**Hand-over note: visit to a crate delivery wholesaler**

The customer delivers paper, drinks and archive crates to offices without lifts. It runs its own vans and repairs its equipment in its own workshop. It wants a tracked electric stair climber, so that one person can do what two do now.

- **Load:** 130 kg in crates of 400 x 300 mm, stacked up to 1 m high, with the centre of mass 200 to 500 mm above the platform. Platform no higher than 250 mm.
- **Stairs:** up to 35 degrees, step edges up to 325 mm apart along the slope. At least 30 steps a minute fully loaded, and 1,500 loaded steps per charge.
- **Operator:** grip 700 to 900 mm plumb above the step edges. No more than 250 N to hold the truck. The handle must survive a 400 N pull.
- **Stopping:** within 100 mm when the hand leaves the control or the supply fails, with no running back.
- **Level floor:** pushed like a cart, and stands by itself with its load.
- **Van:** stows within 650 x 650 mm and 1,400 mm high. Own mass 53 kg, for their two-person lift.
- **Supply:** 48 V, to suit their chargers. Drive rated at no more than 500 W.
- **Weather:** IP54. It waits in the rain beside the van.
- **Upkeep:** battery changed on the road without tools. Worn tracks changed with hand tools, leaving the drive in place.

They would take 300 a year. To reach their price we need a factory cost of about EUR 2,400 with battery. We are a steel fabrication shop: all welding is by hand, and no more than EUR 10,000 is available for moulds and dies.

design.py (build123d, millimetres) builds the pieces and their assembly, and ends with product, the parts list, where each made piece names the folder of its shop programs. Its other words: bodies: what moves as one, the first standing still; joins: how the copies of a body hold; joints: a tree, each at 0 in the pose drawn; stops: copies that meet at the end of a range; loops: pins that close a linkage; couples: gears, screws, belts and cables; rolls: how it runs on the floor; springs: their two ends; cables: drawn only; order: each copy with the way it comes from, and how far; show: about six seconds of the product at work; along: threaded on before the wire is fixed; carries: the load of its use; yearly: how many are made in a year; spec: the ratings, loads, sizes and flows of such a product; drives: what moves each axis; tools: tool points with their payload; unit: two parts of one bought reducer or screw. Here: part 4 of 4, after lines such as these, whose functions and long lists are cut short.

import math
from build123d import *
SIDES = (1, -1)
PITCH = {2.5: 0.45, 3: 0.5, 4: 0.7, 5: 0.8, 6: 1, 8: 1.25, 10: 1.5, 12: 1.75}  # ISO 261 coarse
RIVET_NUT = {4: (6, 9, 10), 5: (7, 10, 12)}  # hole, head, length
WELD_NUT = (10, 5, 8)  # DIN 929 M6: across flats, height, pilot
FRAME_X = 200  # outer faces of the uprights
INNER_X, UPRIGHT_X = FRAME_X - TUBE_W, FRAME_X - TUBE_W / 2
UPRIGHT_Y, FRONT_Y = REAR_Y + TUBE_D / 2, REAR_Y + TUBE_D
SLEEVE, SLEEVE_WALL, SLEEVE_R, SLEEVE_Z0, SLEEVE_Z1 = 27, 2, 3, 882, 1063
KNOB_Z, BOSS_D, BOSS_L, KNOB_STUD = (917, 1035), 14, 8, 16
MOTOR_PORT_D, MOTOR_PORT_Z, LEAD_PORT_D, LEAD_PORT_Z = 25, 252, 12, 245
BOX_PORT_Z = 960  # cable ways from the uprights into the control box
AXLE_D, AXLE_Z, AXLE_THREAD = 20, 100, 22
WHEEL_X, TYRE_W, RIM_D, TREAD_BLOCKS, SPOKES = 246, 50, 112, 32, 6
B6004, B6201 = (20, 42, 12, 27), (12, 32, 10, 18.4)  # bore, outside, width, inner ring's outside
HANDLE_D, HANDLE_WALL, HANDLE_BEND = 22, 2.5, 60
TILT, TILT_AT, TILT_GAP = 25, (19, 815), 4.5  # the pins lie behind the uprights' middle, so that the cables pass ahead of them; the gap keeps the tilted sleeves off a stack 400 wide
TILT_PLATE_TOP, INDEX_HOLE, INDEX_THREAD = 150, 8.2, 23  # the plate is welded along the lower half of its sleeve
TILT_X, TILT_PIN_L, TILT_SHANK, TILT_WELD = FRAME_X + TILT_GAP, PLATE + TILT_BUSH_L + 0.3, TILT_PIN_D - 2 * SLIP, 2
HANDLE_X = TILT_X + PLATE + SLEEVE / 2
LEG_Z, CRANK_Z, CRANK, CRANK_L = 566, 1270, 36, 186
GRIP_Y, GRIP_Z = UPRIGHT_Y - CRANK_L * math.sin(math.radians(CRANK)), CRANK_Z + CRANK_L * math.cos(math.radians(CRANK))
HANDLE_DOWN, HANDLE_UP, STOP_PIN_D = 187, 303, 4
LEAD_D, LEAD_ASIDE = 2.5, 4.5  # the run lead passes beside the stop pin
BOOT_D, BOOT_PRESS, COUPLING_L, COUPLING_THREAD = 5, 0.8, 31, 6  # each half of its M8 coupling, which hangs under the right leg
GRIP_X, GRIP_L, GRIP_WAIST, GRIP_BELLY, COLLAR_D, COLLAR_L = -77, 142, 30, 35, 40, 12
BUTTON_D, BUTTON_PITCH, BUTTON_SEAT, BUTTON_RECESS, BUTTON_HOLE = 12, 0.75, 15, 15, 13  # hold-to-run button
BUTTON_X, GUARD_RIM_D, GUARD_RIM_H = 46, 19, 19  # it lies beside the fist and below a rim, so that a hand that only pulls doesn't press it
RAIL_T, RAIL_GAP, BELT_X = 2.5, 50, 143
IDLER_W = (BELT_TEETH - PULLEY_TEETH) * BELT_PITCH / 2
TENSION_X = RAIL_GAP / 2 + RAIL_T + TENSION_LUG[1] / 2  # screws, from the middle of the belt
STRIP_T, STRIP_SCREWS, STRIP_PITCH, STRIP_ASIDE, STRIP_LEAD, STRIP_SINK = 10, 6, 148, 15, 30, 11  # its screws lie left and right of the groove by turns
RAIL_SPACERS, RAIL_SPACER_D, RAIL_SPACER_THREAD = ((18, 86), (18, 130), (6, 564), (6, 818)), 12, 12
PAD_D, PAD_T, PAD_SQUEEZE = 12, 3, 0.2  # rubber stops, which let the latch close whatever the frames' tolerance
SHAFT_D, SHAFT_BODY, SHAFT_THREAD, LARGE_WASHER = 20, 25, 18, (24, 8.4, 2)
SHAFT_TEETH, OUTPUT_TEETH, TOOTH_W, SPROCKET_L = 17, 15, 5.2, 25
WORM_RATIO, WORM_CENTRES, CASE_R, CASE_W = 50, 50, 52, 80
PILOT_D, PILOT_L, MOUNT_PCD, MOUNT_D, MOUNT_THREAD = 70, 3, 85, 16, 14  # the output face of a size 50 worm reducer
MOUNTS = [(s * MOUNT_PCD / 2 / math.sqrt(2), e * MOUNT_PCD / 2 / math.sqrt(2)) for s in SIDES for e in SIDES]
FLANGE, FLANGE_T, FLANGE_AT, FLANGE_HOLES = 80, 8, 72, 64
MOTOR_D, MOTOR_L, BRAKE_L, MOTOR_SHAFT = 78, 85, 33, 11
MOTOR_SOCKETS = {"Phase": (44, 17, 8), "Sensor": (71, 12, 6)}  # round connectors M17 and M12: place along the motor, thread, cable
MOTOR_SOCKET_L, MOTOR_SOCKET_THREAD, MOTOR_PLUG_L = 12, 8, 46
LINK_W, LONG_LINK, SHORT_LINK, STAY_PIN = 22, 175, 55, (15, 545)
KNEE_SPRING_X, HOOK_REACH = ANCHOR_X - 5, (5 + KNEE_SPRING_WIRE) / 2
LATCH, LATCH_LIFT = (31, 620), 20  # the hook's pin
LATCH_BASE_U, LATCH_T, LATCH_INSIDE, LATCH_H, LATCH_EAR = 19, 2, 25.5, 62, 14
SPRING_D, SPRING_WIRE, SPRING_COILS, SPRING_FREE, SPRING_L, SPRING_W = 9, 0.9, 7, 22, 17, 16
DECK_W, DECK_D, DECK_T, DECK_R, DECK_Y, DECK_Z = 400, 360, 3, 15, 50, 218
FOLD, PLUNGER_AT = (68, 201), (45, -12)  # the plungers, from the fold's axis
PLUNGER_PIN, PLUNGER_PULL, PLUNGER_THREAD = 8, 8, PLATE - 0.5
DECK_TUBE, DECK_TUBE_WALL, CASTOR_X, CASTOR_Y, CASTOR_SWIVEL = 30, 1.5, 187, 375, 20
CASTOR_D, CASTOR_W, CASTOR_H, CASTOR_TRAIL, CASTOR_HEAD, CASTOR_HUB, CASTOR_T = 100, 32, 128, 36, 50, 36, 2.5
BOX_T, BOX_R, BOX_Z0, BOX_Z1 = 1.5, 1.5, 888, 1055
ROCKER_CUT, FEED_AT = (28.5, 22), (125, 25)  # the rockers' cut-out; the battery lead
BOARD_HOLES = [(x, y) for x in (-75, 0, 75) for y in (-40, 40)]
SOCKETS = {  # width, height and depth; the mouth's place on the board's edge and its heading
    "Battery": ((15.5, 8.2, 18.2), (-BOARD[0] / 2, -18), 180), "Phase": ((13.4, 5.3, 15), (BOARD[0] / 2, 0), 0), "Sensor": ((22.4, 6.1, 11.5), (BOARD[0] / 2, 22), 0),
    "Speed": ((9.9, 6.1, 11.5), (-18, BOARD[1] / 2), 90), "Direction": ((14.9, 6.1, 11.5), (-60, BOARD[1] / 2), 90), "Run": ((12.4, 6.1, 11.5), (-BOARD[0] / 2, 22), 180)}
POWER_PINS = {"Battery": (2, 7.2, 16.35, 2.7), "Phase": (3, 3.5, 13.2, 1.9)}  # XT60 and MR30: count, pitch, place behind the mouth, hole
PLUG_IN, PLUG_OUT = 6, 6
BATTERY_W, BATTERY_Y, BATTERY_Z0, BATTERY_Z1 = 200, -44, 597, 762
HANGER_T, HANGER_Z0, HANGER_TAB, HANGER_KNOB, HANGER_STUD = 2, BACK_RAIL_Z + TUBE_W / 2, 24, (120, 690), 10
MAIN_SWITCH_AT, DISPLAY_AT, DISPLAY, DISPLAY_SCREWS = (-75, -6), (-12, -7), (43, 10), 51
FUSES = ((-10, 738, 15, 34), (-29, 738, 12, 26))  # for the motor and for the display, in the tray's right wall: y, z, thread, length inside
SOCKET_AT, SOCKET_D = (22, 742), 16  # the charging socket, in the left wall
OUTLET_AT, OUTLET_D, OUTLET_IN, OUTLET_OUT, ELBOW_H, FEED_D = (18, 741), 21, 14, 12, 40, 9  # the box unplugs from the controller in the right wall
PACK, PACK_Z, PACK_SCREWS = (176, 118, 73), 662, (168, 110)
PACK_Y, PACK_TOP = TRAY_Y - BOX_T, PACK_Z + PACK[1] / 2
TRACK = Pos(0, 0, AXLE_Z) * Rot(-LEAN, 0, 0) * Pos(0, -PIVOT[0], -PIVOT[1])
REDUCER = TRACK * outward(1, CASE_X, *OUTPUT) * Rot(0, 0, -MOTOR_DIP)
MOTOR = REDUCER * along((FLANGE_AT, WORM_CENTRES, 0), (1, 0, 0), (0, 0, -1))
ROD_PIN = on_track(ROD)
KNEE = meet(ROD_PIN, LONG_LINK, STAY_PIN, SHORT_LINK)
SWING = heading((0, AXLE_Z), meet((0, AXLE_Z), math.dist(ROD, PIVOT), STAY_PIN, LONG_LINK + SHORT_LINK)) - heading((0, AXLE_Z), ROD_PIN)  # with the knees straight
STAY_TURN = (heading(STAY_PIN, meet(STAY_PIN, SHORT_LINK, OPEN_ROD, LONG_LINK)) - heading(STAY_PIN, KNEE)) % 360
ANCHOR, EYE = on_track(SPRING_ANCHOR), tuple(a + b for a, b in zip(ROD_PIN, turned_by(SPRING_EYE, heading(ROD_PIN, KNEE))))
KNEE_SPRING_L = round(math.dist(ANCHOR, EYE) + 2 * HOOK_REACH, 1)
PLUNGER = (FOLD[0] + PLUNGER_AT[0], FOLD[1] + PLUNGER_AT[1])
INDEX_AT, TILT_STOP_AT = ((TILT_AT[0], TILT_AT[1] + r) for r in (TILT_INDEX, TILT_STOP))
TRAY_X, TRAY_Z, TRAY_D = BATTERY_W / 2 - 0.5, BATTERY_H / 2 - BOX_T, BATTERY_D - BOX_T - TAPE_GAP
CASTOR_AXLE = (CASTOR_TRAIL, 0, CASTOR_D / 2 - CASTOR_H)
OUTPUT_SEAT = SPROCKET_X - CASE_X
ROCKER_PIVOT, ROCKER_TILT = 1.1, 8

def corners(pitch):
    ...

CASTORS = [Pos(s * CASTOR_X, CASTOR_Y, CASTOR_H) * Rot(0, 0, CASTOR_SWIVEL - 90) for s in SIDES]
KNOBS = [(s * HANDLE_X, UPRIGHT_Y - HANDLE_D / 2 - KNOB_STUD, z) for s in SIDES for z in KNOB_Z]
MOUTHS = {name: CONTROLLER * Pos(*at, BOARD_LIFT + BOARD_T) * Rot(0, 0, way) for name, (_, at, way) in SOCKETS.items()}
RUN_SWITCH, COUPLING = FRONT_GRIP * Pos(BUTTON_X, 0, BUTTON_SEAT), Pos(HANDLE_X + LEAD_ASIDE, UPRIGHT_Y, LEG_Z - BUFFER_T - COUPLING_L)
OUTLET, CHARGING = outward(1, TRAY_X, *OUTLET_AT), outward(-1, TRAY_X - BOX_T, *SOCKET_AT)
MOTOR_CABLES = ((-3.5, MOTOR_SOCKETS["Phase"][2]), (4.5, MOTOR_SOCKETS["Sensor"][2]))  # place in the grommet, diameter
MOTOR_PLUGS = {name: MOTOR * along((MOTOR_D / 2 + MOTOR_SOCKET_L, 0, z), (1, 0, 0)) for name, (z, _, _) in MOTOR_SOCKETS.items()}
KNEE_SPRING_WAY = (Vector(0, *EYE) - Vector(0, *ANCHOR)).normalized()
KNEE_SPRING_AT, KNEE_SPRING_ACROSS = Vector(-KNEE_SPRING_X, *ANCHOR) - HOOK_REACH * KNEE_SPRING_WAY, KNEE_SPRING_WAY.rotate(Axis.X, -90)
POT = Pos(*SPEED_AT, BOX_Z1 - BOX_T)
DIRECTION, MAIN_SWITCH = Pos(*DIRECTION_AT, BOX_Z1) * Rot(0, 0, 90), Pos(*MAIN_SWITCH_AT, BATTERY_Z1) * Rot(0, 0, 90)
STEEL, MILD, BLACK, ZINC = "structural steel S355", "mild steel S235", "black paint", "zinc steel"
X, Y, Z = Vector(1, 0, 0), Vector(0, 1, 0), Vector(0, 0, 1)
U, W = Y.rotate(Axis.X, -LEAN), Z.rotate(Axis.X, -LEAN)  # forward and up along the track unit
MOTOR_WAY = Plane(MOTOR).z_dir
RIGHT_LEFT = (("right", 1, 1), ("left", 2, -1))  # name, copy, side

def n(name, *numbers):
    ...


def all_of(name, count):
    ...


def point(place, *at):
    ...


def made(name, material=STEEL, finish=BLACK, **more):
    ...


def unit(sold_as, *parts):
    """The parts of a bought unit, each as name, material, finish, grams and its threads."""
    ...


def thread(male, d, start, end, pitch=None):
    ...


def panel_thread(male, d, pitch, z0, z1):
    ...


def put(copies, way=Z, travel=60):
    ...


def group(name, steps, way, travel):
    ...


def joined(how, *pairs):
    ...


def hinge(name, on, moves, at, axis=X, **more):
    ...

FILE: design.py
# Screws in the shafts, the axle bosses, the bearing housings, the reducer, the cross rod and the pivots go in with medium thread locker.
STANDARD = {
    "Keeper screw": "ISO7380 M5x16", "Wheel bolt": "ISO4017 M10x20", "Grip screw": "TAPPING 2.9x9.5", "Strip screw": "ISO10642 M4x20",
    "Tension nut": "ISO4032 M5", "Axle set screw": "ISO4762 M6x10", "Runner screw": "ISO4762 M5x16", "Anchor screw": "ISO4017 M5x40", "Anchor nut": "ISO4032 M5",
    "Anchor lock nut": "ISO7040 M5", "Link anchor screw": "ISO4762 M5x20", "Link anchor nut": "ISO4032 M5", "Tilt screw": "ISO4762 M6x12",
    "Inner rail screw": "ISO4762 M6x12", "Outer rail screw": "ISO4762 M6x12", "Housing screw": "ISO7380 M5x16", "Shaft screw": "ISO4762 M8x16", "Motor screw": "ISO4762 M5x16",
    "Gearbox screw": "ISO4017 M8x20", "Guard screw": "ISO7380 M4x8", "Cover screw": "ISO7380 M4x8", "Rod screw": "ISO4762 M6x12", "Knee stop": "ISO4762 M6x8",
    "Knee screw": "ISO4762 M6x16", "Stay screw": "ISO7380 M6x40", "Stay nut": "ISO7040 M6", "Latch screw": "ISO4762 M4x16", "Latch nut": "ISO10511 M4", "Latch clip": "DIN6799 5",
    "Fold screw": "ISO4762 M6x16", "Box screw": "ISO7380 M4x12", "Carrier screw": "ISO7380 M4x8", "Standoff": "STANDOFF M3x8", "Board screw": "ISO7045 M3x6",
    "Tray nut": "CLINCH M4", "Carrier nut": "CLINCH M4", "Pack screw": "ISO7380 M4x12", "Battery screw": "ISO7380 M4x6", "Display screw": "ISO7045 M2.5x6",
    "Wheel bearing inner": "BEARING 6004", "Wheel bearing outer": "BEARING 6004", "Drive bearing inner": "BEARING 6004", "Drive bearing outer": "BEARING 6004",
    "Idler bearing inner": "BEARING 6201", "Idler bearing outer": "BEARING 6201",
}

PIECES = {
    **made("Right upright"), **made("Left upright"), **made("Cross tube"), **made("Back rail"), **made("U-bar"), **made("Back plate"), **made("Sleeve"), **made("Knob boss"),
    **made("Axle lug"), **made("Axle boss"), **made("Handle stop"), **made("Platform bracket"), **made("Stop block"), **made("Crush tube", MILD), **made("Keeper", finish=ZINC),
    **made("Battery ledge"), **made("Tilt bush"), **made("Index bush"), **made("Tilt plate"), **made("Tilt pin"),
    **made("Axle", "hardened shaft steel", "chrome"), **made("Axle sleeve", MILD, ZINC), **made("Spacer ring", "free-cutting steel 11SMnPb30", ZINC),
    **made("Handle", finish="chrome"), **made("Rear grip", "ABS", "#c9ced6 plastic"),
    **made("Front grip", "ABS", "#c9ced6 plastic", threads=[thread(False, BUTTON_D, (BUTTON_X, 0, HANDLE_D / 2), (BUTTON_X, 0, BUTTON_SEAT), BUTTON_PITCH)]),
    **made("Inner rail"), **made("Outer rail"), **made("Runner"), **made("Slide strip", "HDPE", "black plastic"), **made("Rail tube"), **made("Pivot tube"), **made("Cover bar"),
    **made("Tension lug"), **made("Rail spacer", "free-cutting steel 11SMnPb30", ZINC), **made("Floor bar"), **made("Gearbox plate"), **made("Skid"),
    **made("Idler", "acetal (POM)", "black plastic"), **made("Drive shaft", "steel C45", "blackened steel"),
    **made("Idler axle", "steel C45", ZINC, threads=[thread(False, 5, (0, B6201[0] / 2, s * TENSION_X), (0, -B6201[0] / 2, s * TENSION_X)) for s in SIDES]),
    **made("Pulley", "aluminium 6061-T6", "dark grey anodised aluminium"), **made("Bearing housing", "aluminium 6061-T6", "aluminium"),
    **made("Gear guard", "aluminium 5052-H32"), **made("Chain guard", "aluminium 5052-H32"), **made("Drive cover", "aluminium 5052-H32"),
    **made("Cross rod", "stainless steel 304", "stainless steel"), **made("Rod spacer", "acetal (POM)", "black plastic"), **made("Long link"), **made("Short link"),
    **made("Knee spring", "spring steel", "blackened steel"),
    **made("Pivot bush", "phosphor bronze", "bronze"), **made("Latch bracket"), **made("Latch body", finish=ZINC), **made("Latch hook", finish=ZINC),
    **made("Latch pin", "stainless steel 303", "stainless steel"), **made("Latch spring", "stainless steel 304", "stainless steel"),
    **made("Deck"), **made("Deck arm"), **made("Deck rib"), **made("Deck tube"), **made("Castor post"), **made("Fold pin", "steel C45", ZINC),
    **made("Control cover", "stainless steel 304", "brushed stainless steel"), **made("Board carrier", "aluminium 5052-H32", "aluminium"), **made("Controller board", "FR4", "green"),
    **made("Battery hanger", "aluminium 5052-H32"), **made("Battery tray", "aluminium 5052-H32"), **made("Battery cover", "steel DC01"),
    **made("Anchor sleeve", "free-cutting steel 11SMnPb30", "blackened steel"),
    **{name: {"bought": size, "finish": "steel" if "BEARING" in size else "blackened steel" if "anchor" in name.lower() else ZINC} for name, size in STANDARD.items()},
    **unit("brushless motor 48 V 500 W 3000 rpm, 1.6 N m, IP54, with Hall sensors, spring-applied brake 2 N m 48 V and two sockets",
           ("Motor case", "aluminium", BLACK, 760,
            *[thread(True, d, (MOTOR_D / 2 + MOTOR_SOCKET_L, 0, z), (MOTOR_D / 2 + MOTOR_SOCKET_L - MOTOR_SOCKET_THREAD - 1, 0, z), 1) for z, d, _ in MOTOR_SOCKETS.values()]),
           ("Motor stator", "electrical steel", "copper", 1050), ("Hall board", "FR4", "green plastic", 12), ("Motor brake", "steel", ZINC, 600), ("Motor rotor", "steel", "steel", 620)),
    **unit("round cable plug M17, 3-pole 30 A, IP67", ("Motor plug", "PA6", "black plastic", 30, panel_thread(False, MOTOR_SOCKETS["Phase"][1], 1, 0, -MOTOR_SOCKET_THREAD))),
    **unit("round cable plug M12, 8-pole 2 A 60 V, IP67", ("Hall plug", "PA6", "black plastic", 15, panel_thread(False, MOTOR_SOCKETS["Sensor"][1], 1, 0, -MOTOR_SOCKET_THREAD))),
    **unit("worm reducer size 50, round case, 50:1, 53 N m at 2800 rpm in, efficiency 0.69, sealed, output shaft 25 with a keyed end of 20",
           ("Reducer case", "aluminium", "aluminium", 1850, *[thread(False, 8, (*at, CASE_W / 2), (*at, CASE_W / 2 - MOUNT_THREAD)) for at in MOUNTS],
            *[thread(False, 5, (FLANGE_AT, WORM_CENTRES + y, z), (FLANGE_AT - FLANGE_T, WORM_CENTRES + y, z)) for y, z in corners((FLANGE_HOLES, FLANGE_HOLES))]),
           ("Worm", "hardened steel", "steel", 260),
           ("Worm wheel", "bronze", "bronze", 1290, panel_thread(False, 8, None, OUTPUT_SEAT + SPROCKET_L - 0.5, OUTPUT_SEAT + SPROCKET_L - 0.5 - SHAFT_THREAD))),
    "Chain": {"bought": "duplex roller chain 06B-2, 52 links with a connecting link, 16.9 kN", "material": "steel", "finish": "steel", "grams": 385},
    **unit("duplex sprocket 06B-2, 17 teeth, bore 20, keyway 6", ("Shaft sprocket", "steel C45", "steel", 230)),
    **unit("duplex sprocket 06B-2, 15 teeth, bore 20, keyway 6", ("Reducer sprocket", "steel C45", "steel", 155)),
    "Belt": {"bought": "crawler timing belt, round-tooth 8 mm, 48 wide, endless, 2000 long, steel cords, fabric-faced teeth, notched guide rib 10 x 8, ribbed non-marking back",
             "material": "rubber", "finish": "#a4a6a8 rubber", "grams": 1090, "flexible": True},
    **unit("solid-tyred wheel 200 x 50 for two bearings 6004, 150 kg", ("Tyre", "rubber", "#6e6a6b rubber", 900), ("Hub", "aluminium", "gold", 290)),
    **unit("trolley castor with stem M12 x 25, wheel 100 x 32 and pedal, 80 kg", ("Castor head", "steel", BLACK, 82, panel_thread(True, 12, None, 0, 25)), ("Castor fork", "steel", BLACK, 200),
           ("Castor pedal", "PA6", "#c8c8c8 plastic", 18), ("Castor wheel", "polyurethane", "#8c8e90 plastic", 230)),
    **unit("pull-ring spring plunger M12 x 1.5 with lock nut, hardened pin 8, travel 8, with rest position",
           ("Plunger body", "steel", ZINC, 22, panel_thread(True, 12, 1.5, 0, -PLUNGER_THREAD)), ("Plunger pin", "hardened steel", ZINC, 22)),
    **unit("index plunger M12 x 1.5, thread 30 long, with lock nut and knob, hardened pin 8, travel 8, with rest position",
           ("Index body", "steel", "blackened steel", 24, panel_thread(True, 12, 1.5, 0, -INDEX_THREAD)), ("Index pin", "hardened steel", "black plastic", 24)),
    **unit("oil damper with eyes 6/15, stroke 50, length 178, 100 N at 30 mm/s in compression, free on the way out", ("Damper tube", "steel", BLACK, 75), ("Damper rod", "steel", "blackened steel", 22)),
    **unit("hexagon weld nut DIN 929 M6", ("Weld nut", "steel", BLACK, 2.3, panel_thread(False, 6, None, -0.8, WELD_NUT[1]))),
    **unit("socket cap screw M5 x 40, threaded up to the head", ("Tension screw", "steel", ZINC, 6.6, panel_thread(True, 5, None, 0, -40))),
    **unit("shim ring 20 x 28 x 2, steel, DIN 988", ("Swing shim", "steel", "steel", 4.7)), **unit("support ring 20 x 28 x 2, hardened steel, DIN 988", ("Sprocket shim", "steel", "steel", 4.7)),
    **unit("shim ring 16 x 22 x 1.5, steel, DIN 988", ("Fold shim", "steel", "steel", 2.1)),
    **unit("shim ring 12 x 18 x 1.5, steel, DIN 988", ("Idler shim", "steel", "steel", 1.7)),
    "Stop pad": {"bought": f"FOOT {PAD_D}x{PAD_T}"},
    **unit("star knob 32, M6x16 stud, DIN 6336", ("Star knob", "PA6-GF30", "black plastic", 16, panel_thread(True, 6, None, 0, -KNOB_STUD))),
    **unit("star knob 32, M6x10 stud, DIN 6336", ("Battery knob", "PA6-GF30", "black plastic", 15, panel_thread(True, 6, None, 0, -HANGER_STUD))),
    **unit("ribbed end insert for rectangular tube 40 x 20 x 2", ("Tube plug", "polyethylene", "black plastic", 4)),
    **unit("ribbed end insert for round tube 22 x 2.5", ("Handle plug", "rubber", "black rubber", 1.8)),
    **unit("round cable socket M8, 4-pole, IP67", ("Handle socket", "TPU", "black plastic", 4, panel_thread(False, 8, 1, 0, COUPLING_THREAD))),
    **unit("round cable plug M8, 4-pole, IP67", ("Lead plug", "TPU", "black plastic", 4, panel_thread(True, 8, 1, 0, COUPLING_THREAD - 0.5))),
    **{f"{name} seal": {"bought": f"self-adhesive closed-cell EPDM foam tape {size}", "material": "foam", "finish": "black rubber", "grams": grams} for name, size, grams in (
        ("Flange", "6 x 3, 440 long", 1.2), ("Ear", "20 x 1.5, 167 long", 0.8), ("Battery end", "6 x 3, 315 long", 0.9), ("Battery top", "6 x 3, 200 long", 0.6), ("Battery bottom", "6 x 3, 200 long", 0.6))},
    **{f"{name} seam": {"bought": f"polyurethane seam sealer, a bead {length} long", "material": "polyurethane rubber", "finish": "black rubber", "grams": 0.4} for name, length in (("Box", 170), ("Tray", 162))},
    **unit("EPDM sealing washer 4 x 8 x 1.2, steel-backed", ("Screw seal", "rubber EPDM", "black rubber", 0.1)),
    **unit("EPDM sealing washer 7 x 20 x 2, steel-backed", ("Potentiometer seal", "rubber EPDM", "black rubber", 1.5)),
    **{f"{name} tie": {"bought": f"cable tie 2.5 x 100, round {bundle}", "material": "PA6", "finish": "black plastic", "grams": 0.2} for name, bundle in (
        ("Motor cable", "two cables"), ("Battery lead", "one cable"), ("Lead", "one lead"))},
    **{f"{name} rivet nut": {"bought": f"blind rivet nut M{d}, {kind}, steel", "material": "steel", "finish": ZINC, "grams": grams,
                             "threads": [panel_thread(False, d, None, 0.5 + d - RIVET_NUT[d][2], -RIVET_NUT[d][2])]} for name, d, kind, grams in (
        ("Keeper", 5, "countersunk head, sheet 1.5-3.5", 1.8), ("Runner", 5, "small countersunk head, sheet 0.5-3", 1.7),
        ("Strip", 4, "small countersunk head, sheet 0.5-3", 1.1), ("Box", 4, "flat head, sheet 0.5-3", 1.4))},
    **unit("flanged composite bush 20 x 23 x 16.5, flange 30", ("Swing bush", "steel strip with sintered bronze and PTFE lining", "tin-plated steel", 16)),
    **unit("parallel key DIN6885 A 6 x 6 x 22, steel C45", ("Gear key", "steel C45", "bright steel", 5.9)),
    **unit("parallel key DIN6885 A 6 x 6 x 32, steel C45", ("Pulley key", "steel C45", "bright steel", 8.7)),
    **unit("spring pin ISO 8752 4 x 30", ("Stop pin", "stainless steel", "stainless steel", 1.9)),
    **unit("spring pin ISO 8752 6 x 30", ("Tilt stop", "spring steel", "blackened steel", 4.3)),
    **{f"{name} washer": {"bought": f"large washer ISO 7093 M{d}", "material": "steel", "finish": ZINC, "grams": grams} for name, d, grams in (
        ("Wheel", 10, 12), ("Shaft", 8, 6), ("Gearbox", 8, 6), ("Rod", 6, 2.8), ("Fold", 6, 2.8), ("Tilt", 6, 2.8), ("Hanger", 6, 2.8))},
    **unit("round spacer M6 x 10, bore 6.4, outside 12, nylon", ("Latch sleeve", "PA6", "white plastic", 0.9)),
    **{name: {"bought": f"rubber membrane grommet for a {size}", "material": "rubber", "finish": "black rubber", "grams": grams, "flexible": True} for name, size, grams in (
        ("Motor cable grommet", "25 mm hole, 2 mm panel", 2.6), ("Lead grommet", "12 mm hole, 2 mm panel", 0.8), ("Battery lead grommet", "12 mm hole, 1.5 mm panel", 0.8))},
    **unit("lithium-ion battery pack 48 V 12 Ah, 13S4P 18650, with 30 A protection board, precharge, on-off input, thermistor and a charge port fused at 5 A",
           ("Cell pack", "lithium-ion cells", "blue plastic", 2830), ("Cell holder", "PC-ABS V0", "black plastic", 240, *[thread(False, 4, (*at, 0), (*at, 10)) for at in corners(PACK_SCREWS)]),
           ("Protection board", "FR4", "green plastic", 80)),
    **unit("sealed panel fuse holder 6.3 x 32 with fuse 30 A 58 V", ("Fuse holder", "bakelite", "black plastic", 12, panel_thread(True, FUSES[0][2], 1, 0, -10)),
           ("Fuse holder nut", "PA6", "black plastic", 0.5, panel_thread(False, FUSES[0][2], 1, 0, 3))),
    **unit("sealed panel fuse holder 5 x 20 with fuse 1 A 125 V DC", ("Display fuse holder", "bakelite", "black plastic", 6, panel_thread(True, FUSES[1][2], 1, 0, -10)),
           ("Display fuse nut", "PA6", "black plastic", 0.3, panel_thread(False, FUSES[1][2], 1, 0, 3))),
    **unit("charging connector, round, 16 mm, 3 female contacts, 125 V 7 A, with gasket", ("Charging socket", "zinc", "nickel", 9, panel_thread(True, SOCKET_D, 1, 0, 11.5)),
           ("Charging socket nut", "brass", "nickel", 2.3, panel_thread(False, SOCKET_D, 1, 0, 2.5))),
    **unit("rubber cap for a 16 mm round connector", ("Charging cap", "rubber", "black rubber", 1.2)),
    **unit("round panel socket 21 mm, 2 female contacts, 30 A, IP67, with gasket", ("Battery outlet", "PA6", "black plastic", 14, panel_thread(True, OUTLET_D, 1, 0, -8)),
           ("Outlet nut", "PA6", "black plastic", 1, panel_thread(False, OUTLET_D, 1, 0, 4))),
    **unit("round angled plug 21 mm, 2 male contacts, 30 A, IP67", ("Outlet plug", "PA6", "black plastic", 28)),
    **unit("battery charge display 48 V, with panel gasket", ("Charge display", "ABS", "#35d6ae plastic", 12, *[thread(False, 2.5, (s * DISPLAY_SCREWS / 2, 0, 0), (s * DISPLAY_SCREWS / 2, 0, -7)) for s in SIDES])),
    **unit("sealed rocker switch, on-off, cut-out 28.5 x 22, 2-pole, 1 A at 60 V DC", ("Main switch", "PA6", "black plastic", 11), ("Main rocker", "PA6", "black plastic", 3.6)),
    **unit("sealed rocker switch, on-off-on, cut-out 28.5 x 22, 2-pole, 16 A", ("Direction switch", "PA6", "black plastic", 11), ("Direction rocker", "PA6", "dark grey plastic", 3.6)),
    **unit("sealed momentary button switch M12, one make and one break contact, 36 V 2 A", ("Run switch", "stainless steel 304", "stainless steel", 5, panel_thread(True, BUTTON_D, BUTTON_PITCH, 0, -12)),
           ("Run button", "stainless steel 304", "stainless steel", 1)),
    **unit("rotary potentiometer 16 mm with sealed shaft, IP65, 10k linear, D shaft 15, M7",
           ("Speed potentiometer", "steel", ZINC, 6.5, panel_thread(True, 7, 0.75, 1, 7)), ("Potentiometer shaft", "aluminium", "aluminium", 1.3),
           ("Potentiometer nut", "brass", "nickel", 0.8, panel_thread(False, 7, 0.75, 0, 2))),
    **unit("control knob for shaft 6 mm D, 21 x 15, black", ("Speed knob", "ABS", "black plastic", 3)),
    **{f"{name} {half}": {"bought": f"{kind} {half}", "material": "PA6", "finish": f"{colour} plastic", "grams": grams} for half in ("socket", "plug") for name, kind, colour, grams in (
        ("Battery", "XT60 2-pole 30 A", "yellow", 3.5), ("Phase", "MR30 3-pole 15 A, 30 A peak", "yellow", 1.5), ("Sensor", "JST XH 8-pole", "white", 0.9),
        ("Speed", "JST XH 3-pole", "white", 0.4), ("Direction", "JST XH 5-pole", "white", 0.6), ("Run", "JST XH 4-pole", "white", 0.5))},
}

BODIES = {
    "frame": n("Right upright"),
    "track unit": [
        *[c for name in ("Inner rail", "Outer rail", "Runner", "Slide strip", "Rail tube", "Swing bush", "Cover bar", "Belt", "Idler axle", "Drive bearing outer", "Bearing housing", "Latch sleeve",
                         "Runner rivet nut", "Runner screw", "Anchor screw", "Anchor nut", "Anchor sleeve", "Anchor lock nut") for c in n(name, 1, 2)],
        *[c for name in ("Tension lug", "Tension screw", "Tension nut", "Idler shim", "Idler bearing inner", "Motor screw", "Gearbox washer", "Gearbox screw", "Cover screw", "Latch screw", "Latch nut")
          for c in all_of(name, 4)],
        *[c for name in ("Rail spacer", "Inner rail screw", "Outer rail screw") for c in all_of(name, 2 * len(RAIL_SPACERS))],
        *all_of("Strip rivet nut", 2 * STRIP_SCREWS), *all_of("Strip screw", 2 * STRIP_SCREWS), *all_of("Housing screw", 6), *all_of("Guard screw", 6),
        "Pivot tube-1", "Floor bar-1", "Gearbox plate-1", "Skid-1", "Knee spring-1", "Reducer case-1", "Motor case-1", "Motor stator-1", "Hall board-1", "Motor brake-1", "Motor plug-1", "Hall plug-1",
        "Chain-1", "Chain guard-1", "Gear guard-1", "Drive cover-1", "Latch bracket-1", "Latch body-1", "Latch pin-1", "Latch clip-1", "Latch spring-1"],
    "drive shaft": ["Drive shaft-1", "Shaft sprocket-1", "Sprocket shim-1", "Gear key-1", *n("Spacer ring", 5, 6),
                    *[c for name in ("Drive bearing inner", "Pulley key", "Pulley", "Shaft washer", "Shaft screw") for c in n(name, 1, 2)]],
    "reducer output": ["Worm wheel-1", "Reducer sprocket-1", "Gear key-2", "Shaft washer-3", "Shaft screw-3"],
    "rotor": ["Motor rotor-1", "Worm-1"],
    "struts": ["Cross rod-1", *[c for name in ("Rod spacer", "Long link", "Rod washer", "Rod screw", "Knee stop", "Link anchor screw", "Link anchor nut") for c in n(name, 1, 2)]],
    "hook": n("Latch hook"), "damper rod": n("Damper rod"), "damper tube": n("Damper tube"),
    "handle": ["Handle-1", "Rear grip-1", "Front grip-1", "Run switch-1", *n("Stop pin", 1, 2), *n("Handle plug", 1, 2), "Handle socket-1", "Lead plug-1", "Lead tie-2", *all_of("Grip screw", 4)],
    "platform": ["Deck-1", "Deck rib-1", "Deck tube-1", *[c for name in ("Deck arm", "Castor post", "Castor head") for c in n(name, 1, 2)]],
    "run button": n("Run button"), "speed knob": ["Potentiometer shaft-1", "Speed knob-1"], "direction rocker": n("Direction rocker"), "main rocker": n("Main rocker"),
    **{f"knob {k}": n("Star knob", k) for k in range(1, 5)},
    **{f"{side} {name}": copies for side, k, _ in RIGHT_LEFT for name, copies in (
        ("idler", [f"Idler-{k}", *n("Idler bearing outer", 2 * k - 1, 2 * k)]), ("stay", [f"Short link-{k}", f"Pivot bush-{k}", f"Knee screw-{k}"]),
        ("wheel", [f"Tyre-{k}", f"Hub-{k}", *n("Wheel bearing outer", 2 * k - 1, 2 * k)]), ("castor", [f"Castor fork-{k}", f"Castor pedal-{k}"]), ("castor wheel", n("Castor wheel", k)),
        ("plunger", n("Plunger pin", k)), ("index", n("Index pin", k)),
        ("sleeve", [*[f"{name}-{k}" for name in ("Sleeve", "Tilt plate", "Tilt pin", "Tilt washer", "Tilt screw")], *n("Knob boss", 2 * k - 1, 2 * k)]))},
}

UPRIGHTS = ["Right upright-1", "Left upright-1"]
JOINS = [
    # MIG welds of the main frame, the sleeves, the track frame, the outer rails and the platform
    *joined("weld", (UPRIGHTS, ["Cross tube-1", "Back rail-1", "U-bar-1", "Back plate-1"]), (n("Back plate"), ["Cross tube-1", "Back rail-1", *n("Weld nut", 1, 2)]), (n("Back rail"), n("Battery ledge")),
            (n("Inner rail", 1, 2), [*n("Rail tube", 1, 2), *n("Cover bar", 1, 2), "Pivot tube-1"]), (n("Outer rail"), n("Latch bracket")),
            (n("Gearbox plate"), ["Pivot tube-1", "Floor bar-1", "Skid-1"]), (n("Inner rail", 2), n("Floor bar")),
            (["Deck rib-1", "Deck tube-1"], ["Deck-1", *n("Deck arm", 1, 2)]), (n("Deck"), n("Deck arm", 1, 2)), (n("Deck tube"), n("Castor post", 1, 2))),
    *[join for _, k, _ in RIGHT_LEFT for join in joined(
        "weld", ([UPRIGHTS[k - 1]], [f"{name}-{k}" for name in ("Tilt bush", "Index bush", "Crush tube", "Axle lug", "Platform bracket", "Handle stop")]),
        (n("Tilt plate", k), [f"Sleeve-{k}", f"Tilt pin-{k}"]), (n("Sleeve", k), n("Knob boss", 2 * k - 1, 2 * k)), (n("Deck arm", k), n("Castor post", k)),
        (n("Axle lug", k), n("Axle boss", k)), (n("Platform bracket", k), n("Stop block", k)), (n("Inner rail", k), [f"Runner-{k}", f"Tension lug-{2 * k}"]), (n("Outer rail", k), n("Tension lug", 2 * k - 1)))],
    *[join for _, k, _ in RIGHT_LEFT for join in joined(
        "press", ([UPRIGHTS[k - 1]], [*n("Tube plug", k, k + 2), f"Tilt stop-{k}"]), (n("Hub", k), n("Wheel bearing outer", 2 * k - 1, 2 * k)), (n("Idler", k), n("Idler bearing outer", 2 * k - 1, 2 * k)),
        (n("Drive shaft"), n("Drive bearing inner", k)))],
    *joined("press", (n("Pivot tube"), n("Swing bush", 1, 2)), (n("Handle"), [*n("Stop pin", 1, 2), *n("Handle plug", 1, 2)]), (n("Board carrier"), [*all_of("Standoff", len(BOARD_HOLES)), *n("Carrier nut", 1, 2)]),
            (n("Battery tray"), all_of("Tray nut", 4)), (n("Handle plug"), n("Handle socket")), (n("Potentiometer shaft"), n("Speed knob")), (n("Charging socket"), n("Charging cap"))),
    # Rivet nuts hold by their folded necks
    *joined("crimp", (n("Right upright"), [*n("Keeper rivet nut", 1, 2), *n("Box rivet nut", 1, 2)]), (n("Left upright"), n("Box rivet nut", 3, 4)),
            *[(n("Runner", k), [*all_of("Strip rivet nut", k * STRIP_SCREWS)[-STRIP_SCREWS:], f"Runner rivet nut-{k}"]) for k in (1, 2)]),
    # Plugs hold by their contacts' springs and small catches or a bayonet, and come out by hand
    ["Battery outlet-1", "Outlet plug-1", "press"],
    *[join for name in SOCKETS for join in (["Controller board-1", f"{name} socket-1", "solder"], [f"{name} socket-1", f"{name} plug-1", "press"])],
    *joined("glue", (n("Cell holder"), n("Protection board")), (n("Back plate"), [*n("Flange seal", 1, 2), *n("Box seam", 1, 2)]), (n("Battery cover"), n("Battery end seal", 1, 2)),
            (n("Battery hanger"), ["Battery top seal-1", "Battery bottom seal-1", *n("Tray seam", 1, 2)]), (n("Battery tray"), n("Tray seam", 1, 2)),
            (n("Cross tube"), n("Stop pad", 1, 2)), *[([upright], [f"Ear seal-{k}", f"Box seam-{k}"]) for k, upright in enumerate(UPRIGHTS, 1)]),
    *joined("snap", (n("Control cover"), n("Direction switch")), (n("Battery cover"), n("Main switch"))),
    *joined("clamp", (n("Handle"), ["Rear grip-1", "Front grip-1"])),
]

UNLATCHED, KNOBS_LOOSE = {"latch": LATCH_LIFT}, {f"knob {k}": 180 for k in range(1, 5)}
UNLOCKED = {f"{side} index": PLUNGER_PULL for side, _, _ in RIGHT_LEFT}
JOINTS = [
    hinge("swing", "frame", "track unit", (0, 0, AXLE_Z), range=[0, round(SWING, 1)], after=UNLATCHED, holds_by=["Latch hook-1", "Keeper-1"]),
    hinge("tracks", "track unit", "drive shaft", point(TRACK)),
    hinge("reducer output", "track unit", "reducer output", point(REDUCER)),
    hinge("rotor", "track unit", "rotor", point(MOTOR), MOTOR_WAY),
    hinge("struts", "track unit", "struts", (0, *ROD_PIN)),
    hinge("right stay", "frame", "right stay", (INNER_X, *STAY_PIN), range=[0, round(STAY_TURN, 1)], after=UNLATCHED, holds_by=["Latch hook-1", "Keeper-1"]),  # ends past centre, where the knee spring keeps it
    hinge("left stay", "frame", "left stay", (-INNER_X, *STAY_PIN)),
    hinge("damper", "track unit", "damper rod", (KNEE_SPRING_X, *ANCHOR)),
    {"name": "damper stroke", "type": "slide", "on": "damper rod", "moves": "damper tube", "at": (KNEE_SPRING_X, *EYE), "axis": KNEE_SPRING_WAY},
    hinge("latch", "track unit", "hook", point(TRACK, UPRIGHT_X, *LATCH), range=[0, LATCH_LIFT]),
    hinge("tilt", "frame", "right sleeve", (TILT_X, *TILT_AT), -X, range=[0, TILT], after=UNLOCKED, holds_by=["Index pin-1", "Tilt plate-1"]),
    *[{"name": f"{side} index", "type": "slide", "on": "frame", "moves": f"{side} index", "at": (s * INNER_X, *INDEX_AT), "axis": -s * X, "range": [0, PLUNGER_PULL]} for side, _, s in RIGHT_LEFT],
    {"name": "handle", "type": "slide", "on": "right sleeve", "moves": "handle", "at": (HANDLE_X, UPRIGHT_Y, SLEEVE_Z1), "axis": Z, "range": [-HANDLE_DOWN, HANDLE_UP],
     "after": KNOBS_LOOSE, "holds_by": ["Star knob-2", "Handle-1"]},
    {"name": "left leg", "type": "slide", "on": "handle", "moves": "left sleeve", "at": (-HANDLE_X, UPRIGHT_Y, SLEEVE_Z1), "axis": -Z},

    *[{"name": f"knob {k}", "type": "screw", "on": "right sleeve" if at[0] > 0 else "left sleeve", "moves": f"knob {k}", "at": at, "axis": -Y, "pitch": PITCH[6], "range": [0, 3600], "comes_out": True}
      for k, at in enumerate(KNOBS, 1)],
    hinge("fold", "frame", "platform", (0, *FOLD), range=[0, 90], after={f"{side} plunger": PLUNGER_PULL for side, _, _ in RIGHT_LEFT}, holds_by=["Plunger pin-1", "Deck arm-1"]),
    *[{"name": f"{side} plunger", "type": "slide", "on": "frame", "moves": f"{side} plunger", "at": (s * FRAME_X, *PLUNGER), "axis": s * X, "range": [0, PLUNGER_PULL]} for side, _, s in RIGHT_LEFT],
    {"name": "run", "type": "slide", "on": "handle", "moves": "run button", "at": point(RUN_SWITCH), "axis": -Y, "range": [0, 1.5]},
    hinge("speed", "frame", "speed knob", point(POT), -Z, range=[-150, 150]),
    hinge("direction", "frame", "direction rocker", point(DIRECTION, 0, 0, ROCKER_PIVOT), range=[-ROCKER_TILT, ROCKER_TILT]),
    hinge("power", "frame", "main rocker", point(MAIN_SWITCH, 0, 0, ROCKER_PIVOT), range=[0, 2 * ROCKER_TILT]),
    *[joint for side, k, s in RIGHT_LEFT for joint in (
        hinge(f"{side} idler", "track unit", f"{side} idler", point(TRACK, s * BELT_X, 0, IDLER_W)),
        hinge(f"{side} wheel", "frame", f"{side} wheel", (s * WHEEL_X, 0, AXLE_Z)),
        hinge(f"{side} swivel", "platform", f"{side} castor", point(CASTORS[k - 1]), Z),
        hinge(f"{side} castor wheel", f"{side} castor", f"{side} castor wheel", point(CASTORS[k - 1], *CASTOR_AXLE), Plane(CASTORS[k - 1]).y_dir))],
]


def bearing(name, k):
    return [f"{name} bearing inner-{k}", f"{name} bearing outer-{k}"]


def both_sides(steps):
    """The steps for the right side, then for the left; steps(k, out) gets the copy's number and the way outward."""
    return [step for _, k, s in RIGHT_LEFT for step in steps(k, s * X)]


def four(name, k):
    return n(name, *range(4 * k - 3, 4 * k + 1))


MAIN_FRAME = [
    put(n("Right upright")), put(["Cross tube-1", "Back rail-1"], -X), put(n("Left upright"), -X), put(n("U-bar"), -Y),
    *both_sides(lambda k, out: [put(n("Crush tube", k), out), put(n("Axle lug", k), -Z), put(n("Axle boss", k), out), put(n("Platform bracket", k), out), put(n("Stop block", k), -out),
                                put([f"Tilt bush-{k}", f"Index bush-{k}", f"Handle stop-{k}"], out)]),
    put(n("Battery ledge"), Z), put(n("Back plate"), Y), put(n("Weld nut", 1, 2), -Y), put(n("Tube plug", 1, 2), Z), put(n("Tube plug", 3, 4), -Z, 20),
    *both_sides(lambda k, out: [
        put(n("Tilt stop", k), out),
        *group(f"sleeve {k}", [put(n("Tilt plate", k)), put(n("Tilt pin", k), -out), put(n("Sleeve", k), out), put(n("Knob boss", 2 * k - 1, 2 * k), -Y)], out, 60),
        put(n("Tilt washer", k), -out), put(n("Tilt screw", k), -out), put([f"Index body-{k}", f"Index pin-{k}"], -out)]),
    put(n("Motor cable grommet", 1, 2), X), put(n("Lead grommet", 1), X), put(n("Lead grommet", 2), -X),
    put([*n("Keeper rivet nut", 1, 2), *all_of("Box rivet nut", 4)], -Y), put(n("Keeper"), -Y), put(n("Keeper screw", 1, 2), -Y),
    {"put": n("Box seam", 1, 2), "in_place": "poured"}, put([*n("Flange seal", 1, 2), *n("Stop pad", 1, 2)], -Y), put(n("Ear seal", 1, 2), -Y),
    {"put": ["Motor cable tie-1", "Lead tie-1"], "in_place": "tied"},
]

BATTERY_BOX = [
    {"group": "battery", "steps": [
        put(n("Battery tray")), put(n("Tray nut", 1, 2), -Z, 20), put(n("Tray nut", 3, 4), Z, 20),
        put(n("Battery outlet"), X), put(n("Outlet nut"), -X), put(n("Fuse holder"), X), put(n("Fuse holder nut"), -X), put(n("Display fuse holder"), X), put(n("Display fuse nut"), -X),
        put(n("Charging socket"), X), put(n("Charging socket nut"), -X), put(n("Charging cap"), -X),
        put(["Cell holder-1", "Cell pack-1", "Protection board-1"], -Y, 100), put(n("Battery hanger"), Y), put(n("Screw seal", 7, 8, 9, 10), Y), put(all_of("Pack screw", 4), Y),
        put(["Battery top seal-1", "Battery bottom seal-1"], -Y, 100), {"put": n("Tray seam", 1, 2), "in_place": "poured"},
        *group("battery lid", [
            put(n("Battery cover")), put(["Main switch-1", "Main rocker-1"], Z), put(n("Charge display"), -Z), put(n("Display screw", 1, 2), Z), put(n("Battery end seal", 1, 2), Y, 90)], -Y, 120),
        put(n("Screw seal", 3, 4), Z), put(n("Battery screw", 1, 2), Z), put(n("Screw seal", 5, 6), -Z, 20), put(n("Battery screw", 3, 4), -Z, 20)]},
    {"put": ["@battery"], "path": [16 * Z, -160 * Y]}, put(n("Hanger washer", 1, 2), -Y), put(n("Battery knob", 1, 2), -Y),
]

# The leads in the uprights are drawn in with crimped contacts and get their housings afterwards; their service loops let the cover stand 130 off while they are plugged in
CONTROL_BOX = [
    *group("control box", [
        put(n("Control cover")), put(["Speed potentiometer-1", "Potentiometer shaft-1"], -Z), put(n("Potentiometer seal"), Z), put(n("Potentiometer nut"), Z), put(n("Speed knob"), Z),
        put(["Direction switch-1", "Direction rocker-1"], Z), put(n("Battery lead grommet"), -Z), {"put": n("Battery lead tie"), "in_place": "tied"},
        *group("controller", [put(n("Board carrier")), put(all_of("Standoff", len(BOARD_HOLES)), -Y), put(n("Carrier nut", 1, 2), Y),
                              *group("board", [put(n("Controller board")), put([f"{name} socket-1" for name in SOCKETS], Y)], Y, 30),
                              put(all_of("Board screw", len(BOARD_HOLES)), Y), *[put([f"{name} plug-1"], Plane(mouth).x_dir, 20) for name, mouth in MOUTHS.items()]], Y, 60),
        put(n("Screw seal", 1, 2), -Y), put(n("Carrier screw", 1, 2), -Y)], -Y, 130),
    put(all_of("Box screw", 4), -Y), put(n("Outlet plug"), X, 20),
]

DRIVE = [
    *group("shaft", [
        put(n("Drive shaft")), put(n("Gear key", 1), U), put(n("Shaft sprocket"), X, 110), put(n("Sprocket shim"), X, 90),
        *both_sides(lambda k, out: [put(bearing("Drive", k), out, 90), put(n("Bearing housing", k), out, 90)])], -U, 100),
    *both_sides(lambda k, out: [
        put(n("Housing screw", 3 * k - 2, 3 * k - 1, 3 * k), out), put(n("Spacer ring", 4 + k), out, 70), put(n("Pulley key", k), U, 15), put(n("Pulley", k), out),
        put(n("Shaft washer", k), out), put(n("Shaft screw", k), out)]),
    {"group": "gearmotor", "steps": [
        put(["Reducer case-1", "Worm-1", "Worm wheel-1"]), put(["Motor case-1", "Motor stator-1", "Hall board-1", "Motor brake-1", "Motor rotor-1"], MOTOR_WAY),
        put(all_of("Motor screw", 4), MOTOR_WAY, 140), put(n("Gear key", 2), MOTOR_WAY, 10), put(n("Reducer sprocket"), X), put(n("Shaft washer", 3), X), put(n("Shaft screw", 3), X)]},
    {"put": ["@gearmotor"], "path": [-60 * X, 160 * (Y + Z)]}, put(all_of("Gearbox washer", 4), X, 10), put(all_of("Gearbox screw", 4), X, 25), {"put": n("Chain"), "in_place": "opened"},
    put(n("Chain guard"), Z, 120), put(n("Guard screw", 1, 2), Z, 15), put(n("Guard screw", 3, 4), Y, 15),
    put(n("Gear guard"), W, 180), put(n("Guard screw", 5, 6), U),
    put(n("Drive cover"), -U, 130), put(n("Cover screw", 1, 2), -U), put(n("Cover screw", 3, 4), -W),
]

LATCH_STEPS = [
    put(n("Latch body"), U), put(all_of("Latch screw", 4), U), put(all_of("Latch nut", 4), -U), put(n("Latch spring"), U), put(n("Latch hook"), U), put(n("Latch sleeve", 1, 2), U),
    put(n("Latch pin"), X), put(n("Latch clip"), U),
]

TRACK_UNIT = [
    put(n("Inner rail", 1)), put([*n("Rail tube", 1, 2), *n("Cover bar", 1, 2)], -X), put(n("Gearbox plate"), -X), put(n("Floor bar"), -X), put(n("Inner rail", 2), -X), put(n("Pivot tube"), X, 360),
    put(n("Skid"), -Z),
    *both_sides(lambda k, out: [put(n("Runner", k), out), put(n("Tension lug", 2 * k), -out)]),
    put(all_of("Strip rivet nut", 2 * STRIP_SCREWS), -U), put(n("Slide strip", 1, 2), -U), put(all_of("Strip screw", 2 * STRIP_SCREWS), -U),
    *both_sides(lambda k, out: [put([f"Swing bush-{k}", f"Runner rivet nut-{k}"], out), put(four("Rail spacer", k), out), {"put": four("Inner rail screw", k), "path": [-20 * out, 60 * W - 120 * U]}]),
    *DRIVE,
    *both_sides(lambda k, out: [
        *group(f"idler {k}", [put(n("Idler axle", k)), put(bearing("Idler", 2 * k), -out), put(n("Idler", k), out, 80), put(bearing("Idler", 2 * k - 1), out),
                              put(n("Idler shim", 2 * k), -out), put(n("Idler shim", 2 * k - 1), out)], out, 90),
        {"put": n("Belt", k), "in_place": "wound"},  # rolled onto the pulley with the idler slid down
        *group(f"outer rail {k}", [put(n("Outer rail", k)), put(n("Tension lug", 2 * k - 1), out), put(n("Anchor screw", k), -out), put(n("Anchor sleeve", k), out), put(n("Anchor nut", k), out),
                                   *([put(n("Latch bracket"), out), *LATCH_STEPS] if k == 1 else [])], out, 60),
        put([*four("Outer rail screw", k), f"Runner screw-{k}"], out)]),
    put(all_of("Tension nut", 4), -U, 50), put(all_of("Tension screw", 4), W), put(n("Cross rod"), X, 380),
    *both_sides(lambda k, out: [
        put(n("Rod spacer", k), out),
        *group(f"strut {k}", [put(n("Long link", k)), put(n("Knee stop", k), -out), put(n("Short link", k), -out), put(n("Pivot bush", k), out), put(n("Knee screw", k), out)], out, 40),
        put(n("Rod washer", k), out), put(n("Rod screw", k), out), put(n("Link anchor nut", k), out),
        put(["Damper rod-1", "Damper tube-1"] if k == 1 else n("Knee spring"), out), put([f"Link anchor screw-{k}", f"Anchor lock nut-{k}"], out)]),
]

ORDER = [
    *MAIN_FRAME, *BATTERY_BOX, *CONTROL_BOX,
    {"group": "track unit", "steps": TRACK_UNIT}, {"put": ["@track unit"], "path": [[0, 0, 6], [0, -480, 0]]},
    put(n("Swing shim", 1, 2), -Z), put(n("Axle"), X, 560), put(n("Axle set screw", 1, 2), -Y), put(["Motor plug-1", "Hall plug-1"], -X, 20),
    *both_sides(lambda k, out: [
        {"put": n("Pivot bush", 2 + k), "path": [-100 * out, -160 * Y]}, put(n("Stay screw", k), out), {"put": n("Stay nut", k), "path": [-100 * out, -160 * Y]}, put(n("Axle sleeve", k), out, 110),
        *group(f"wheel {k}", [put([f"Hub-{k}", f"Tyre-{k}"]), put(bearing("Wheel", 2 * k - 1), -out), put(n("Spacer ring", k), out), put(bearing("Wheel", 2 * k), out)], out, 80),
        put(n("Spacer ring", 2 + k), out), put(n("Wheel washer", k), out), put(n("Wheel bolt", k), out)]),
    *group("platform", [
        put(n("Deck arm", 1)), put(["Deck rib-1", "Deck tube-1"], -X), put(n("Deck arm", 2), -X), put(n("Castor post", 1, 2), -Z), put(n("Deck"), Z),
        *[put([f"Castor {part}-{k}" for part in ("head", "fork", "pedal", "wheel")], -Z) for k in (1, 2)]], Y + Z, 150),
    *both_sides(lambda k, out: [put(n("Fold shim", k), Z), put(n("Fold pin", k), -out, 25), put(n("Fold washer", k), out), put(n("Fold screw", k), out),
                                put([f"Plunger body-{k}", f"Plunger pin-{k}"], out)]),
    put(n("Handle"), Z, 520), put(n("Stop pin", 1, 2), -Y), put(n("Handle plug", 1, 2), -Z, 20), put(n("Handle socket"), -Z, 20), {"put": n("Lead tie", 2), "in_place": "tied"},
    put(n("Lead plug"), -Z, 20), put(all_of("Star knob", 4), -Y),
    *group("front grip", [put(n("Front grip")), put(["Run switch-1", "Run button-1"], Y)], Y, 60), put(n("Rear grip"), -Y), put(all_of("Grip screw", 4), -Y),
]


def run(body, bend, *corners):
    """A cable's points on one body: straights through the corners, joined by arcs of this radius."""
    corners = [Vector(c) for c in corners]
    ways = [(b - a).normalized() for a, b in zip(corners, corners[1:])]
    points = [(corners[0], ways[0])]
    for corner, a, b in zip(corners[1:], ways, ways[1:]):
        reach = bend * math.tan(math.radians(a.get_angle(b) / 2))
        points += [(corner - a * reach, a), (corner + b * reach, b)]
    return [[body, at, way] for at, way in points + [(corners[-1], ways[-1])]]


def cable(d, colour, *through):
    return {"d": d, "finish": f"{colour} rubber", "through": list(through)}


def wire(d, colour, *corners):
    return cable(d, colour, *run("frame", 3.5 * d, *corners))


def plug_end(name, out=0, aside=0):
    return point(MOUTHS[name], PLUG_OUT + out, aside, SOCKETS[name][0][1] / 2)


def battery_core(colour, side):
    """From the end of the battery cable's sheath to the controller."""
    (x, y), end = FEED_AT, plug_end("Battery", 0, POWER_PINS["Battery"][1] / 2 * side)
    return wire(3.5, colour, (x + 1.9 * side, y, SHEATH_Z), (x + 1.9 * side, end.Y, end.Z), end)


def motor_lead(name, k, *loop):
    """Round a service loop in the control box, down the inside of the left upright, then in a slack bow to its plug on the motor."""
    (aside, d), x, plug = MOTOR_CABLES[k], -UPRIGHT_X - 3, MOTOR_PLUGS[name]
    y, low, lane = UPRIGHT_Y + aside, AXLE_Z + 40 - 12 * k, (8 * k - UPRIGHT_X - 3.5, CABLE_Y)
    top = run("frame", 3.2 * d, plug_end(name), *loop, (-160, y, BOX_PORT_Z + 10), (x, y, BOX_PORT_Z - 6), (*lane, BOX_PORT_Z - 70), (*lane, MOTOR_PORT_Z + 80),
              (x, y, MOTOR_PORT_Z + 6), (-150, y, MOTOR_PORT_Z - 15), (-150 - 10 * k, y, low + 12 * k), (-150 - 10 * k, 70, low))
    return cable(d, "black", *top, ["track unit", point(plug, 0, 0, MOTOR_PLUG_L + 12), X], ["track unit", point(plug, 0, 0, MOTOR_PLUG_L), X])


def coil_point(t):
    """The spiral part of the run lead hangs in a loop above the right wheel; t runs from 0 to 1."""
    way = COIL_AXIS % t
    arm = COIL_R * way.cross(Y).cross(way).normalized().rotate(Axis((0, 0, 0), way), 360 * COIL_TURNS * t)
    return ["frame", COIL_AXIS @ t + arm, 2 * math.pi * way.cross(arm) + COIL_AXIS.length / COIL_TURNS * way]


CABLE_Y = FRONT_Y - 8.5  # inside the uprights the cables pass ahead of the bushes
COIL_R, COIL_TURNS = 7.6, 28
COIL_AXIS = Edge.make_spline([Vector(FRAME_X + x, y, z) for x, y, z in ((18, 18, 243), (36, 26, 222), (52, 17, 230), (42, 14, 275), (38, 16, 310), (37, 18, 345))])
COIL = [coil_point(k / (4 * COIL_TURNS)) for k in range(4 * COIL_TURNS + 1)]
TAB_Z, TABS = BATTERY_Z1 - 22.5, [(MAIN_SWITCH_AT[0] + x, MAIN_SWITCH_AT[1] + y) for x, y in corners((11 + 6.3, 10))]
PAD_X, PAD_Z, LEAD_X, SHEATH_Z, DISPLAY_Z = 32.5, PACK_TOP + 1.6, HANDLE_X + LEAD_ASIDE, BOX_Z0 + 14, BATTERY_Z1 - BOX_T - 8
(FUSE_Y, FUSE_Z, _, FUSE_L), (SMALL_FUSE_Y, _, _, SMALL_FUSE_L) = FUSES
PLUS, MINUS = ((OUTLET_AT[0], OUTLET_AT[1] + 5 * s) for s in SIDES)
PHASE_END, SENSOR_END, RUN_END = (plug_end(name) for name in ("Phase", "Sensor", "Run"))

# Supply rails
#   48 V, 12 A rated and 24 A peak: cell pack (42 to 54.6 V), its protection board, 30 A fuse, outlet, J1; 4 mm2, red and black
#     The main switch carries none of it: one pole closes the protection board's on-off input, which precharges C1 to C3 and then switches the pack on
#   12 V, 0.1 A: step-down converter U2 from 48 V, for the gate drivers, the comparators U8 and the run circuit
#   5 V, 0.04 A: regulator U3 from 12 V, for the microcontroller U1, the current amplifier U7, the gates U9, the Hall sensors and the potentiometer
#   54.6 V, 4 A: from the charger through the charging socket to the protection board's own port, fused at 5 A
# Loads and inputs
#   Motor, 500 W: half bridges Q1 to Q6 with gate drivers U4 to U6, J2, motor cable 3 x 2.5 mm2, motor plug
#     The shunt R1 lies in the bridges' return; at 24 A of motor current U8 shuts the drivers down, pulse by pulse
#   Brake, 48 V 0.25 A, on without current: 1 A fuse F1, Q7 (run circuit) and Q8 (microcontroller) in series, J3.7 and J3.8, sensor cable 8 x 0.25 mm2, Hall plug
#   Hall sensors: J3.1 to J3.5, and the winding's thermistor on J3.6, the same cable
#   Speed potentiometer: J4. Direction switch: J5. Charge display: 1 A fuse, then the main switch's second pole
#   Run button, hold to run: J6, spiral lead of four cores, coupling under the handle. It runs only while the make contact is shut, the break contact open
#     and the direction switch's second pole shut, so letting go stops it even with the make contact's cores shorted; a cut lead stops it, and so does the direction
#     switch at off. The microcontroller compares both contacts and wants the button let go before each start. It ramps down in 0.3 s; after 0.4 s U8 shuts
#     the drivers down and drops the brake without it
CABLES = [
    wire(3.5, "red", (PAD_X, FUSE_Y, PAD_Z), (PAD_X, FUSE_Y, FUSE_Z), (TRAY_X - FUSE_L, FUSE_Y, FUSE_Z)),
    wire(3.5, "red", (TRAY_X - 22, FUSE_Y, FUSE_Z + 8.5), (50, FUSE_Y, FUSE_Z + 8.5), (50, *PLUS), (TRAY_X - OUTLET_IN, *PLUS)),
    wire(3.5, "black", (PAD_X, MINUS[0], PAD_Z), (PAD_X, *MINUS), (TRAY_X - OUTLET_IN, *MINUS)),
    cable(FEED_D, "black", *run("frame", 4 * FEED_D, (FEED_AT[0], OUTLET_AT[0], OUTLET_AT[1] + ELBOW_H), (FEED_AT[0], OUTLET_AT[0], 795),
                                (FEED_AT[0] - 12, FEED_AT[1], 832), (*FEED_AT, 870), (*FEED_AT, SHEATH_Z))),
    battery_core("red", -1), battery_core("black", 1),
    *[wire(2.2, colour, point(CHARGING, x, y, -12), point(CHARGING, x, y, -38), (38 + BOX_T - TRAY_X, SOCKET_AT[0] + x, PAD_Z)) for colour, x, y in (("red", 3.8, 0), ("black", -1.9, -3.3))],
    wire(3.5, "red", (TRAY_X - 18, FUSE_Y - 6.8, FUSE_Z), (TRAY_X - 18, SMALL_FUSE_Y + 5.3, FUSE_Z)),
    # The four thin wires to the battery cover lie in service loops, so that it comes 130 off
    wire(1.5, "red", (TRAY_X - SMALL_FUSE_L, SMALL_FUSE_Y, FUSE_Z), (15, SMALL_FUSE_Y, FUSE_Z), (15, 29, FUSE_Z), (-50, 29, FUSE_Z), (-50, TABS[1][1], TAB_Z), (*TABS[1], TAB_Z)),
    wire(1.5, "black", (0, -29, PAD_Z), (0, -29, TAB_Z + 4), (0, 21, TAB_Z + 4), (-22, 21, TAB_Z + 4), (-22, -10, TAB_Z + 4), (-22, -10, DISPLAY_Z)),
    *[wire(1.5, "blue", (x, -31, PAD_Z), (x, -31, PAD_Z + 6.5), (x, y, PAD_Z + 6.5), (turn, y, PAD_Z + 6.5), (tab[0] + 3, tab[1], PAD_Z + 6.5), (tab[0] + 3, tab[1], TAB_Z - 3.5))
      for x, y, turn, tab in ((-38, 33, -81, TABS[2]), (-42, 29.5, -70, TABS[3]))],
    wire(1.5, "red", (*TABS[0], TAB_Z), (-57, TABS[0][1], TAB_Z + 3), (-30, TABS[0][1], TAB_Z + 3), (-30, TABS[0][1], DISPLAY_Z)),
    wire(3, "grey", point(POT, 0, -14, -3.7), point(POT, 0, -14, -28), plug_end("Speed", 22), plug_end("Speed")),
    wire(3, "grey", point(DIRECTION, -5, 5.5, -26), point(DIRECTION, -5, 5.5, -31), plug_end("Direction", 5), plug_end("Direction")),
    motor_lead("Phase", 0, (-158, PHASE_END.Y, PHASE_END.Z), (-158, 18, 897), (-98, 26, 897), (-98, 28, 1000)),
    motor_lead("Sensor", 1, (-160, SENSOR_END.Y - 3, SENSOR_END.Z), (-160, 14, 1045), (-92, 32, 1045), (-92, 38, 1003)),
    cable(LEAD_D, "black",
          *run("frame", 9, RUN_END, (165, RUN_END.Y, RUN_END.Z), (165, RUN_END.Y, 1040), (110, 32, 1040), (110, 32, BOX_PORT_Z), (150, UPRIGHT_Y, BOX_PORT_Z), (UPRIGHT_X + 2, UPRIGHT_Y, BOX_PORT_Z),
               (UPRIGHT_X, CABLE_Y, 900), (UPRIGHT_X, CABLE_Y, 300), (UPRIGHT_X - 5.5, UPRIGHT_Y, LEAD_PORT_Z), (FRAME_X + 4, UPRIGHT_Y, LEAD_PORT_Z)),
          *COIL, ["frame", COIL[-1][1] + 12 * (COIL[-1][2].normalized() + Z), Z], ["handle", point(COUPLING, 0, 0, -COUPLING_L), Z]),
    cable(LEAD_D, "black", *run("handle", HANDLE_BEND, (LEAD_X, UPRIGHT_Y, LEG_Z), (LEAD_X, UPRIGHT_Y, LEG_Z + 40), (HANDLE_X, UPRIGHT_Y, LEG_Z + 200), (HANDLE_X, UPRIGHT_Y, CRANK_Z),
                                (HANDLE_X, GRIP_Y, GRIP_Z), (GRIP_X + BUTTON_X + 60, GRIP_Y, GRIP_Z), point(RUN_SWITCH, 2.75, 0, -20))),
]

RATIO = WORM_RATIO * SHAFT_TEETH / OUTPUT_TEETH  # 56.7: 2800 rpm give 49 rpm at the pulleys, 0.18 m/s and 34 steps a minute

product = {
    "name": "Tracked electric stair climber, 130 kg",
    "yearly": 300,
    "pieces": PIECES,
    "bodies": BODIES,
    "joins": JOINS,
    "joints": JOINTS,
    "loops": [
        *[{"between": [f"{side} stay", "struts"], "at": (s * INNER_X, *KNEE), "axis": X} for side, _, s in RIGHT_LEFT],
        {"between": ["damper tube", "struts"], "at": (KNEE_SPRING_X, *EYE), "axis": X},
        {"between": ["left sleeve", "frame"], "at": (-TILT_X, *TILT_AT), "axis": X},
    ],
    "stops": [
        {"joint": "swing", "at": 0, "between": ["Inner rail-1", "Stop pad-1"]},
        {"joint": "right stay", "at": round(STAY_TURN, 1), "between": ["Short link-1", "Knee stop-1"]},
        {"joint": "latch", "at": 0, "between": ["Latch hook-1", "Latch body-1"]},
        *[{"joint": "tilt", "at": at, "between": ["Tilt plate-1", "Tilt stop-1"]} for at in (0, TILT)],
        {"joint": "handle", "at": HANDLE_UP, "between": ["Stop pin-1", "Sleeve-1"]},
        {"joint": "handle", "at": -HANDLE_DOWN, "between": ["Handle plug-1", "Handle stop-1"]},
        *[{"joint": "fold", "at": at, "between": ["Deck arm-1", "Stop block-1"]} for at in (0, 90)],
    ],
    "couples": [
        {"follows": "reducer output", "drive": "tracks", "between": ["Reducer sprocket-1", "Shaft sprocket-1"], "belt": "Chain-1"},
        {"follows": "rotor", "drive": "reducer output", "ratio": WORM_RATIO, "between": ["Worm-1", "Worm wheel-1"], "unit": True},
        *[{"follows": f"{side} idler", "drive": "tracks", "between": [f"Idler-{k}", f"Pulley-{k}"], "belt": f"Belt-{k}"} for side, k, _ in RIGHT_LEFT],
    ],
    "springs": [
        {"copy": "Latch spring-1", "from": ["track unit", point(TRACK, UPRIGHT_X, LATCH_BASE_U, LATCH[1] + SPRING_W)], "to": ["hook", point(TRACK, UPRIGHT_X, LATCH_BASE_U + SPRING_L, LATCH[1] + SPRING_W)]},
        {"copy": "Knee spring-1", "from": ["track unit", KNEE_SPRING_AT], "to": ["struts", KNEE_SPRING_AT + KNEE_SPRING_L * KNEE_SPRING_WAY]},
    ],
    # 1.6 N m x 56.7 x 0.69 (worm) x 0.97 (chain), so 1700 N at the belts. 188 kg on a 35 degree stair ask 1435 N with a friction of 0.25 on the slide strips:
    # 46 N m of the reducer's 53. The worm doesn't lock itself once it runs; the motor brakes on the way down and its brake holds the load
    "drives": [{"joint": "tracks", "by": ["Motor stator-1", "Motor rotor-1"], "rated": 60, "peak": 100, "speed": round(2800 * 6 / RATIO), "brake": True}],
    "tools": [{"on": "Deck-1", "at": (0, DECK_Y + DECK_D / 2, DECK_Z), "payload_kg": 130}],
    "carries": [{"on": ["Deck-1"], "newtons": 1275}],
    # The castors roll too, once they have swivelled into line, and on stairs the belts carry and drive it
    "rolls": {"along": Y, "wheels": [[f"{side} wheel", f"Tyre-{k}"] for side, k, _ in RIGHT_LEFT]},
    "cables": CABLES,
    "order": ORDER,
    "show": [
        {"move": {f"{side} swivel": -CASTOR_SWIVEL for side, _, _ in RIGHT_LEFT}, "seconds": 0.2},
        {"move": {"roll": 250, **{f"{side} castor wheel": -round(math.degrees(250 / (CASTOR_D / 2))) for side, _, _ in RIGHT_LEFT}}, "seconds": 1},
        {"move": KNOBS_LOOSE, "seconds": 0.3},
        {"move": {"handle": 280}, "seconds": 0.8},
        {"move": {**dict.fromkeys(KNOBS_LOOSE, 0), **UNLOCKED}, "seconds": 0.3},
        {"move": {"tilt": TILT}, "seconds": 0.7},
        {"move": {**dict.fromkeys(UNLOCKED, 0), **UNLATCHED}, "seconds": 0.3},
        {"move": {"right stay": round(STAY_TURN, 1)}, "seconds": 1},
        {"move": {"latch": 0, "direction": ROCKER_TILT, "speed": 120, "run": 1.5}, "seconds": 0.4},
        {"move": {"tracks": 600}, "seconds": 2, "steady": True},
    ],
    "spec": {"grams": 53000, "volts": 48, "watts": 500, "ip": 54, "loads": [
        {"joint": "tracks", "newton_metres": 60}, {"joint": "tilt", "newton_metres": 275}, {"on": "Handle-1", "newtons": 400, "way": -Y, "at": (0, GRIP_Y, GRIP_Z)}]},
}
